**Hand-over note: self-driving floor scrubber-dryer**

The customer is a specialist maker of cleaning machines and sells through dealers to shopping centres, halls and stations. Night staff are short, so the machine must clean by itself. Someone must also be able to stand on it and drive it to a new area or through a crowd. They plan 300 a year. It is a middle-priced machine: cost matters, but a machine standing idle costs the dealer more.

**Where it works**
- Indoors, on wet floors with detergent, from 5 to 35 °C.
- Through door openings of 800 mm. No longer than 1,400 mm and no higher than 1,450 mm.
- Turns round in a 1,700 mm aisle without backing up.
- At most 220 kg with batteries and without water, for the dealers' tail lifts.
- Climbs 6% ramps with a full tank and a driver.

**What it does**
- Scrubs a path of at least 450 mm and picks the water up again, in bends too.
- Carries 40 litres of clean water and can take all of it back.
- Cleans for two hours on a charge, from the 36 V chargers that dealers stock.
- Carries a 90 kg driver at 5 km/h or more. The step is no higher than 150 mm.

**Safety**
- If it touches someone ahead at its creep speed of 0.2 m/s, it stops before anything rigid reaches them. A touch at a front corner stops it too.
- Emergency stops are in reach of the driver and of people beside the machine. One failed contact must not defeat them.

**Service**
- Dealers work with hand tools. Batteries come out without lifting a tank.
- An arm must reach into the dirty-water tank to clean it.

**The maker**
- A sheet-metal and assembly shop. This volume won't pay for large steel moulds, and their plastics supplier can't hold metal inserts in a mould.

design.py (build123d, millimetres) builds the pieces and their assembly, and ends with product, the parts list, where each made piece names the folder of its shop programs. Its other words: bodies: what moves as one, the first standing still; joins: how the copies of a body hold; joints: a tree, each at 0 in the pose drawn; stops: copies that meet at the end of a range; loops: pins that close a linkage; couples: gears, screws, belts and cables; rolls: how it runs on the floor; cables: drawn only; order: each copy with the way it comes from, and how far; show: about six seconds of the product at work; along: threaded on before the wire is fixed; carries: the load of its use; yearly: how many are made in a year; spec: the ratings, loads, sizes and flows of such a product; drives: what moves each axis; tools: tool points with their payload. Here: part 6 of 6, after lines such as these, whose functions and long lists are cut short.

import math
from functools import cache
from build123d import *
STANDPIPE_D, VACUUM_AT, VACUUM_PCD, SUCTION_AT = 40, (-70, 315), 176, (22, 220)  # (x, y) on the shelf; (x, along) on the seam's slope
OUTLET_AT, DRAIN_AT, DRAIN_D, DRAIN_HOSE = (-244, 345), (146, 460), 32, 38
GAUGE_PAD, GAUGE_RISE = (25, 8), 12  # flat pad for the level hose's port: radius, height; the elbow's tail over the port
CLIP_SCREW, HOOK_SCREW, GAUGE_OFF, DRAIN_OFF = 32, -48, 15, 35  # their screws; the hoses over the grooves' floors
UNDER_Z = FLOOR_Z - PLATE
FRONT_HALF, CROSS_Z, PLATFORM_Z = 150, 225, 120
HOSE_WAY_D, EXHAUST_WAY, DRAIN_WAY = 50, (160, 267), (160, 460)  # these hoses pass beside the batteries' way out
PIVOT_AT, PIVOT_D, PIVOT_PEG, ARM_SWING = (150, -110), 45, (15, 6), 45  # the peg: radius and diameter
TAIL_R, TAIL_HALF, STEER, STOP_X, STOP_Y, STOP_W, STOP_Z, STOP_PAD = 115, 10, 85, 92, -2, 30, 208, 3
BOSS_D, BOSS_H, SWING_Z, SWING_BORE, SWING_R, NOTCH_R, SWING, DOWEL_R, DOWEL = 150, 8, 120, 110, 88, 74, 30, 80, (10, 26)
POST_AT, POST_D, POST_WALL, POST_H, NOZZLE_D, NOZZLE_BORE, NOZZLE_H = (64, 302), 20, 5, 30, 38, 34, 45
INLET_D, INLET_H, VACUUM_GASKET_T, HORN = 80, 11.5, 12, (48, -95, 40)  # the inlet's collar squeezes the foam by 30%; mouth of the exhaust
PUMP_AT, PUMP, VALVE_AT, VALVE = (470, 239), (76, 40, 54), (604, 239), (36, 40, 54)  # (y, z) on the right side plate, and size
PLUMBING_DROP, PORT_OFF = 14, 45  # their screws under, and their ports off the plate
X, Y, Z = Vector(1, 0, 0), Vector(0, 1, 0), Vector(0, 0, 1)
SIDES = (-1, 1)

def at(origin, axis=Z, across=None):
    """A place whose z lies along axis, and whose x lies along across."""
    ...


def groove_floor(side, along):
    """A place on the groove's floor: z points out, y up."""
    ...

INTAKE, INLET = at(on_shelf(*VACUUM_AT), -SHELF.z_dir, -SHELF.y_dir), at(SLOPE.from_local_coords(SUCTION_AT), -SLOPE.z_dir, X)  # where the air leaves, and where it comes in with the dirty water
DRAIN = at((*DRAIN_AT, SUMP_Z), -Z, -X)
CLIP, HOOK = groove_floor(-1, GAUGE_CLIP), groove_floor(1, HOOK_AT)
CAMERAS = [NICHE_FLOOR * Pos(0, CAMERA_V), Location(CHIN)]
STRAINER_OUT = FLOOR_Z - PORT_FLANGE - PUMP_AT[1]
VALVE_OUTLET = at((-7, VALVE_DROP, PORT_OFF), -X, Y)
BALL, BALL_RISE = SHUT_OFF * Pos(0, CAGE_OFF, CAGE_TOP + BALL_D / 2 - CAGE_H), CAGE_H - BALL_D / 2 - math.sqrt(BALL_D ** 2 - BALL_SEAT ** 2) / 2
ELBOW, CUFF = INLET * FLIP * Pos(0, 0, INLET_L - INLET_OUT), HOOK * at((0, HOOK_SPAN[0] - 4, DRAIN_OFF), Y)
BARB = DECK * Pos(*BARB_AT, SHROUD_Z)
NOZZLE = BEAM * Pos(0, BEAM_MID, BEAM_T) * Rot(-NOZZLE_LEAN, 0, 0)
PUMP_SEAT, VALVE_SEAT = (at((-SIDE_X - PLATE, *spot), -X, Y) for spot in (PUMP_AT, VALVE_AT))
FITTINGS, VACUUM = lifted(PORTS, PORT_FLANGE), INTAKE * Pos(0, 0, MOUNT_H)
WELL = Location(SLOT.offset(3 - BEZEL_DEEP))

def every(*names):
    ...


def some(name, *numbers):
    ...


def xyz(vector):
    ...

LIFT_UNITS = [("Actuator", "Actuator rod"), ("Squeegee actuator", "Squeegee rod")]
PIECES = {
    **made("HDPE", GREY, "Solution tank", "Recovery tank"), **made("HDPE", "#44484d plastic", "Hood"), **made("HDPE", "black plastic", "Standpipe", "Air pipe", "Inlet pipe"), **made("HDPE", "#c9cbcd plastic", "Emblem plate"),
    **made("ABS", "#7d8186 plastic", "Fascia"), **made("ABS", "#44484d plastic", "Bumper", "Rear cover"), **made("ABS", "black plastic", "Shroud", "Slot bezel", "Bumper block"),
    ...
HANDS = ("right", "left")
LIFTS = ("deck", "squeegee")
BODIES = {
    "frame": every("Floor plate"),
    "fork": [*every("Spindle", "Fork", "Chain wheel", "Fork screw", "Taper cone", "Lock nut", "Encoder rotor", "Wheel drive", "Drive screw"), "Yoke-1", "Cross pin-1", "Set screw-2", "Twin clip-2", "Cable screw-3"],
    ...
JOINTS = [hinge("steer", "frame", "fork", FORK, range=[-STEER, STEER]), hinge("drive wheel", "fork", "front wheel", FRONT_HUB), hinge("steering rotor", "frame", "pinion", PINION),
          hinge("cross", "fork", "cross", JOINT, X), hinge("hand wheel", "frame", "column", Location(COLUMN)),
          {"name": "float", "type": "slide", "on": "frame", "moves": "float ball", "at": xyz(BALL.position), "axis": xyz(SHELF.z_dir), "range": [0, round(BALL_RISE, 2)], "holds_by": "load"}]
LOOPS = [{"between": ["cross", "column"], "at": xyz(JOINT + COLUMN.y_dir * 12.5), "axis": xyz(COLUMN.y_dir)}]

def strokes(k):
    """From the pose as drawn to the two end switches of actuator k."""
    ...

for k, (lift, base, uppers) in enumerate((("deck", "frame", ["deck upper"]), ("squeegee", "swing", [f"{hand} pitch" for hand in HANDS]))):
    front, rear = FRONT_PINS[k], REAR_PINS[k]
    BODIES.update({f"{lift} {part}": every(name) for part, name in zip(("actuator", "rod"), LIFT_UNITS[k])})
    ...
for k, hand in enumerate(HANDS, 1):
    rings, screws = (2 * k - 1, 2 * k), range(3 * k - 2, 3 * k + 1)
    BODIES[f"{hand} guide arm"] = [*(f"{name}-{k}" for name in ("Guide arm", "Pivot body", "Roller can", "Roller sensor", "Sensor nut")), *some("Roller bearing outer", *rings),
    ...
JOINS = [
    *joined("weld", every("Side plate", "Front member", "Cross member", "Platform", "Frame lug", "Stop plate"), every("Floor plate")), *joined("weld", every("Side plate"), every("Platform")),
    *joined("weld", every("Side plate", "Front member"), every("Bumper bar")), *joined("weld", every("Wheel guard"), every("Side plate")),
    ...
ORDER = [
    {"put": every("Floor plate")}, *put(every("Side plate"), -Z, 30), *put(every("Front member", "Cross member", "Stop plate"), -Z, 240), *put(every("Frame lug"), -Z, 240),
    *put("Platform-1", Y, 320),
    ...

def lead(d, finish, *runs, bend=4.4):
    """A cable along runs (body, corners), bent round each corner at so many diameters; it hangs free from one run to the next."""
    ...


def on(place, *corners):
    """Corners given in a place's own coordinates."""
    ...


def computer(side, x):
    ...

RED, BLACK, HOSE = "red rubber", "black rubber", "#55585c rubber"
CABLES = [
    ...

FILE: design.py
    lead(4, BLACK, [*on(WELL, (0, 0, 0), (0, 0, -60)), (10, 110, 1005), *computer(-1, 10)]),
    lead(4, BLACK, [*on(CAMERAS[1], (0, 0, 0), (0, 0, -35)), (30, 10, 880), (30, 125, 1005), *computer(-1, 30)]),

    lead(44, HOSE, ("squeegee", on(NOZZLE, (0, 0, NOZZLE_H), (0, 0, NOZZLE_H + 75), (0, -8, NOZZLE_H + 112))), on(INLET, (20, 0, 420), (20, 0, 360), (0, 0, 100), (0, 0, 3))),  # a stretch hose, free from nozzle to tank
    lead(44, HOSE, [*on(VACUUM * at(HORN, -Y), (0, 0, -16)), *on(VACUUM, (HORN[0], VACUUM_AT[0] - EXHAUST_WAY[0], HORN[2])), (*EXHAUST_WAY, UNDER_Z - 10)], bend=3.05),
    lead(DRAIN_HOSE, HOSE, [*on(DRAIN, (0, 0, 10), (0, 0, 75)), *((*DRAIN_WAY, z) for z in (380, 167)), *on(groove_floor(1, -155), (0, 0, DRAIN_OFF)), *on(CUFF, (0, 0, 40))], bend=3.1),
    lead(16, "clear", [*on(FITTINGS[3], (0, 10, GAUGE_RISE), (0, 60, GAUGE_RISE)), *on(CLIP, (0, -80, GAUGE_OFF), (0, 24, GAUGE_OFF))]),
    lead(16, BLACK, [*on(FITTINGS[0], (20, 0, STRAINER_OUT)), *on(PUMP_SEAT, (-PUMP[0] / 2 - 3, 0, PORT_OFF))]),
    lead(16, BLACK, [*on(PUMP_SEAT, (PUMP[0] / 2 + 3, 0, PORT_OFF)), *on(VALVE_SEAT, (-VALVE[0] / 2 - 3, 0, PORT_OFF))]),
    lead(16, BLACK, on(VALVE_SEAT * VALVE_OUTLET, (0, 0, 3), (0, 0, 60)), ("deck", on(BARB, (-75, 20, 86), (0, 0, 86), (0, 0, 8)))),
]

product = {
    "name": "Stand-on autonomous scrubber dryer", "yearly": 300, "pieces": PIECES, "bodies": BODIES, "joins": JOINS, "joints": JOINTS, "loops": LOOPS, "order": ORDER, "cables": CABLES,
    "couples": [{"follows": "steering rotor", "drive": "steer", "between": ["Pinion-1", "Chain wheel-1"], "belt": "Chain-1"}],
    "stops": [*({"joint": "steer", "at": side * STEER, "between": ["Fork-1", pad]} for side, pad in zip(SIDES, some("Stop pad", 2, 1))),
              *({"joint": "swing", "at": side * SWING, "between": ["Swing plate-1", "Dowel-1"]} for side in SIDES),
              *({"joint": f"{hand} guide arm", "at": side * ARM_SWING, "between": [f"Pivot body-{k}", f"Pivot base-{k}"]} for k, hand in enumerate(HANDS, 1) for side in SIDES),
              *({"joint": "float", "at": round(rise, 2), "between": ["Float ball-1", "Air filter-1"]} for rise in (0, BALL_RISE))],
    "rolls": {"along": xyz(-Y), "wheels": [["drive wheel", "Front tyre-1"], ["right rear wheel", "Rear tyre-1"], ["left rear wheel", "Rear tyre-2"]]},
    "drives": [{"joint": "drive wheel", "by": ["Wheel drive-1", "Drive flange-1"], "rated": 24, "peak": 50, "speed": 875, "brake": True},
               {"joint": "steer", "by": ["Steering motor-1", "Motor shaft-1"], "rated": 27, "peak": 40, "speed": 120},
               {"joint": "brush", "by": ["Brush motor-1", "Brush shaft-1"], "rated": 18, "peak": 30, "speed": 1080},
               *({"joint": f"{lift} lift", "by": every(*names), "rated": 750, "peak": 900, "speed": 8, "brake": True} for lift, names in zip(LIFTS, LIFT_UNITS))],
    "tools": [{"on": "Platform-1", "at": [0, 930, PLATFORM_Z], "payload_kg": 90}, {"on": "Solution tank-1", "at": [0, 300, 520], "payload_kg": 50}],
    "carries": [{"on": ["Mat-1"], "newtons": 900}],
    "show": [{"move": {"deck lift": 15.5}, "seconds": 1}, {"move": {"roll": 600, "brush": 1440}, "seconds": 2, "steady": True}, {"move": {"steer": 50, "swing": -18, "brush": 2160}, "seconds": 1},
             {"move": {"steer": -50, "swing": 18, "brush": 2880}, "seconds": 1.2}, {"move": {"steer": 0, "swing": 0, "squeegee lift": strokes(1)[0]}, "seconds": 1}],
    "spec": {"grams": 195000, "volts": 36, "watts": 1400, "run_hours": 2,  # mass: an estimate, with batteries and without water
             "flows": [{"of": "air", "bar": 0.1, "in": xyz(on(INLET, (0, 0, 10))[0]), "out": xyz(on(INTAKE, (0, 0, 10))[0]), "bore": 20}]},
}
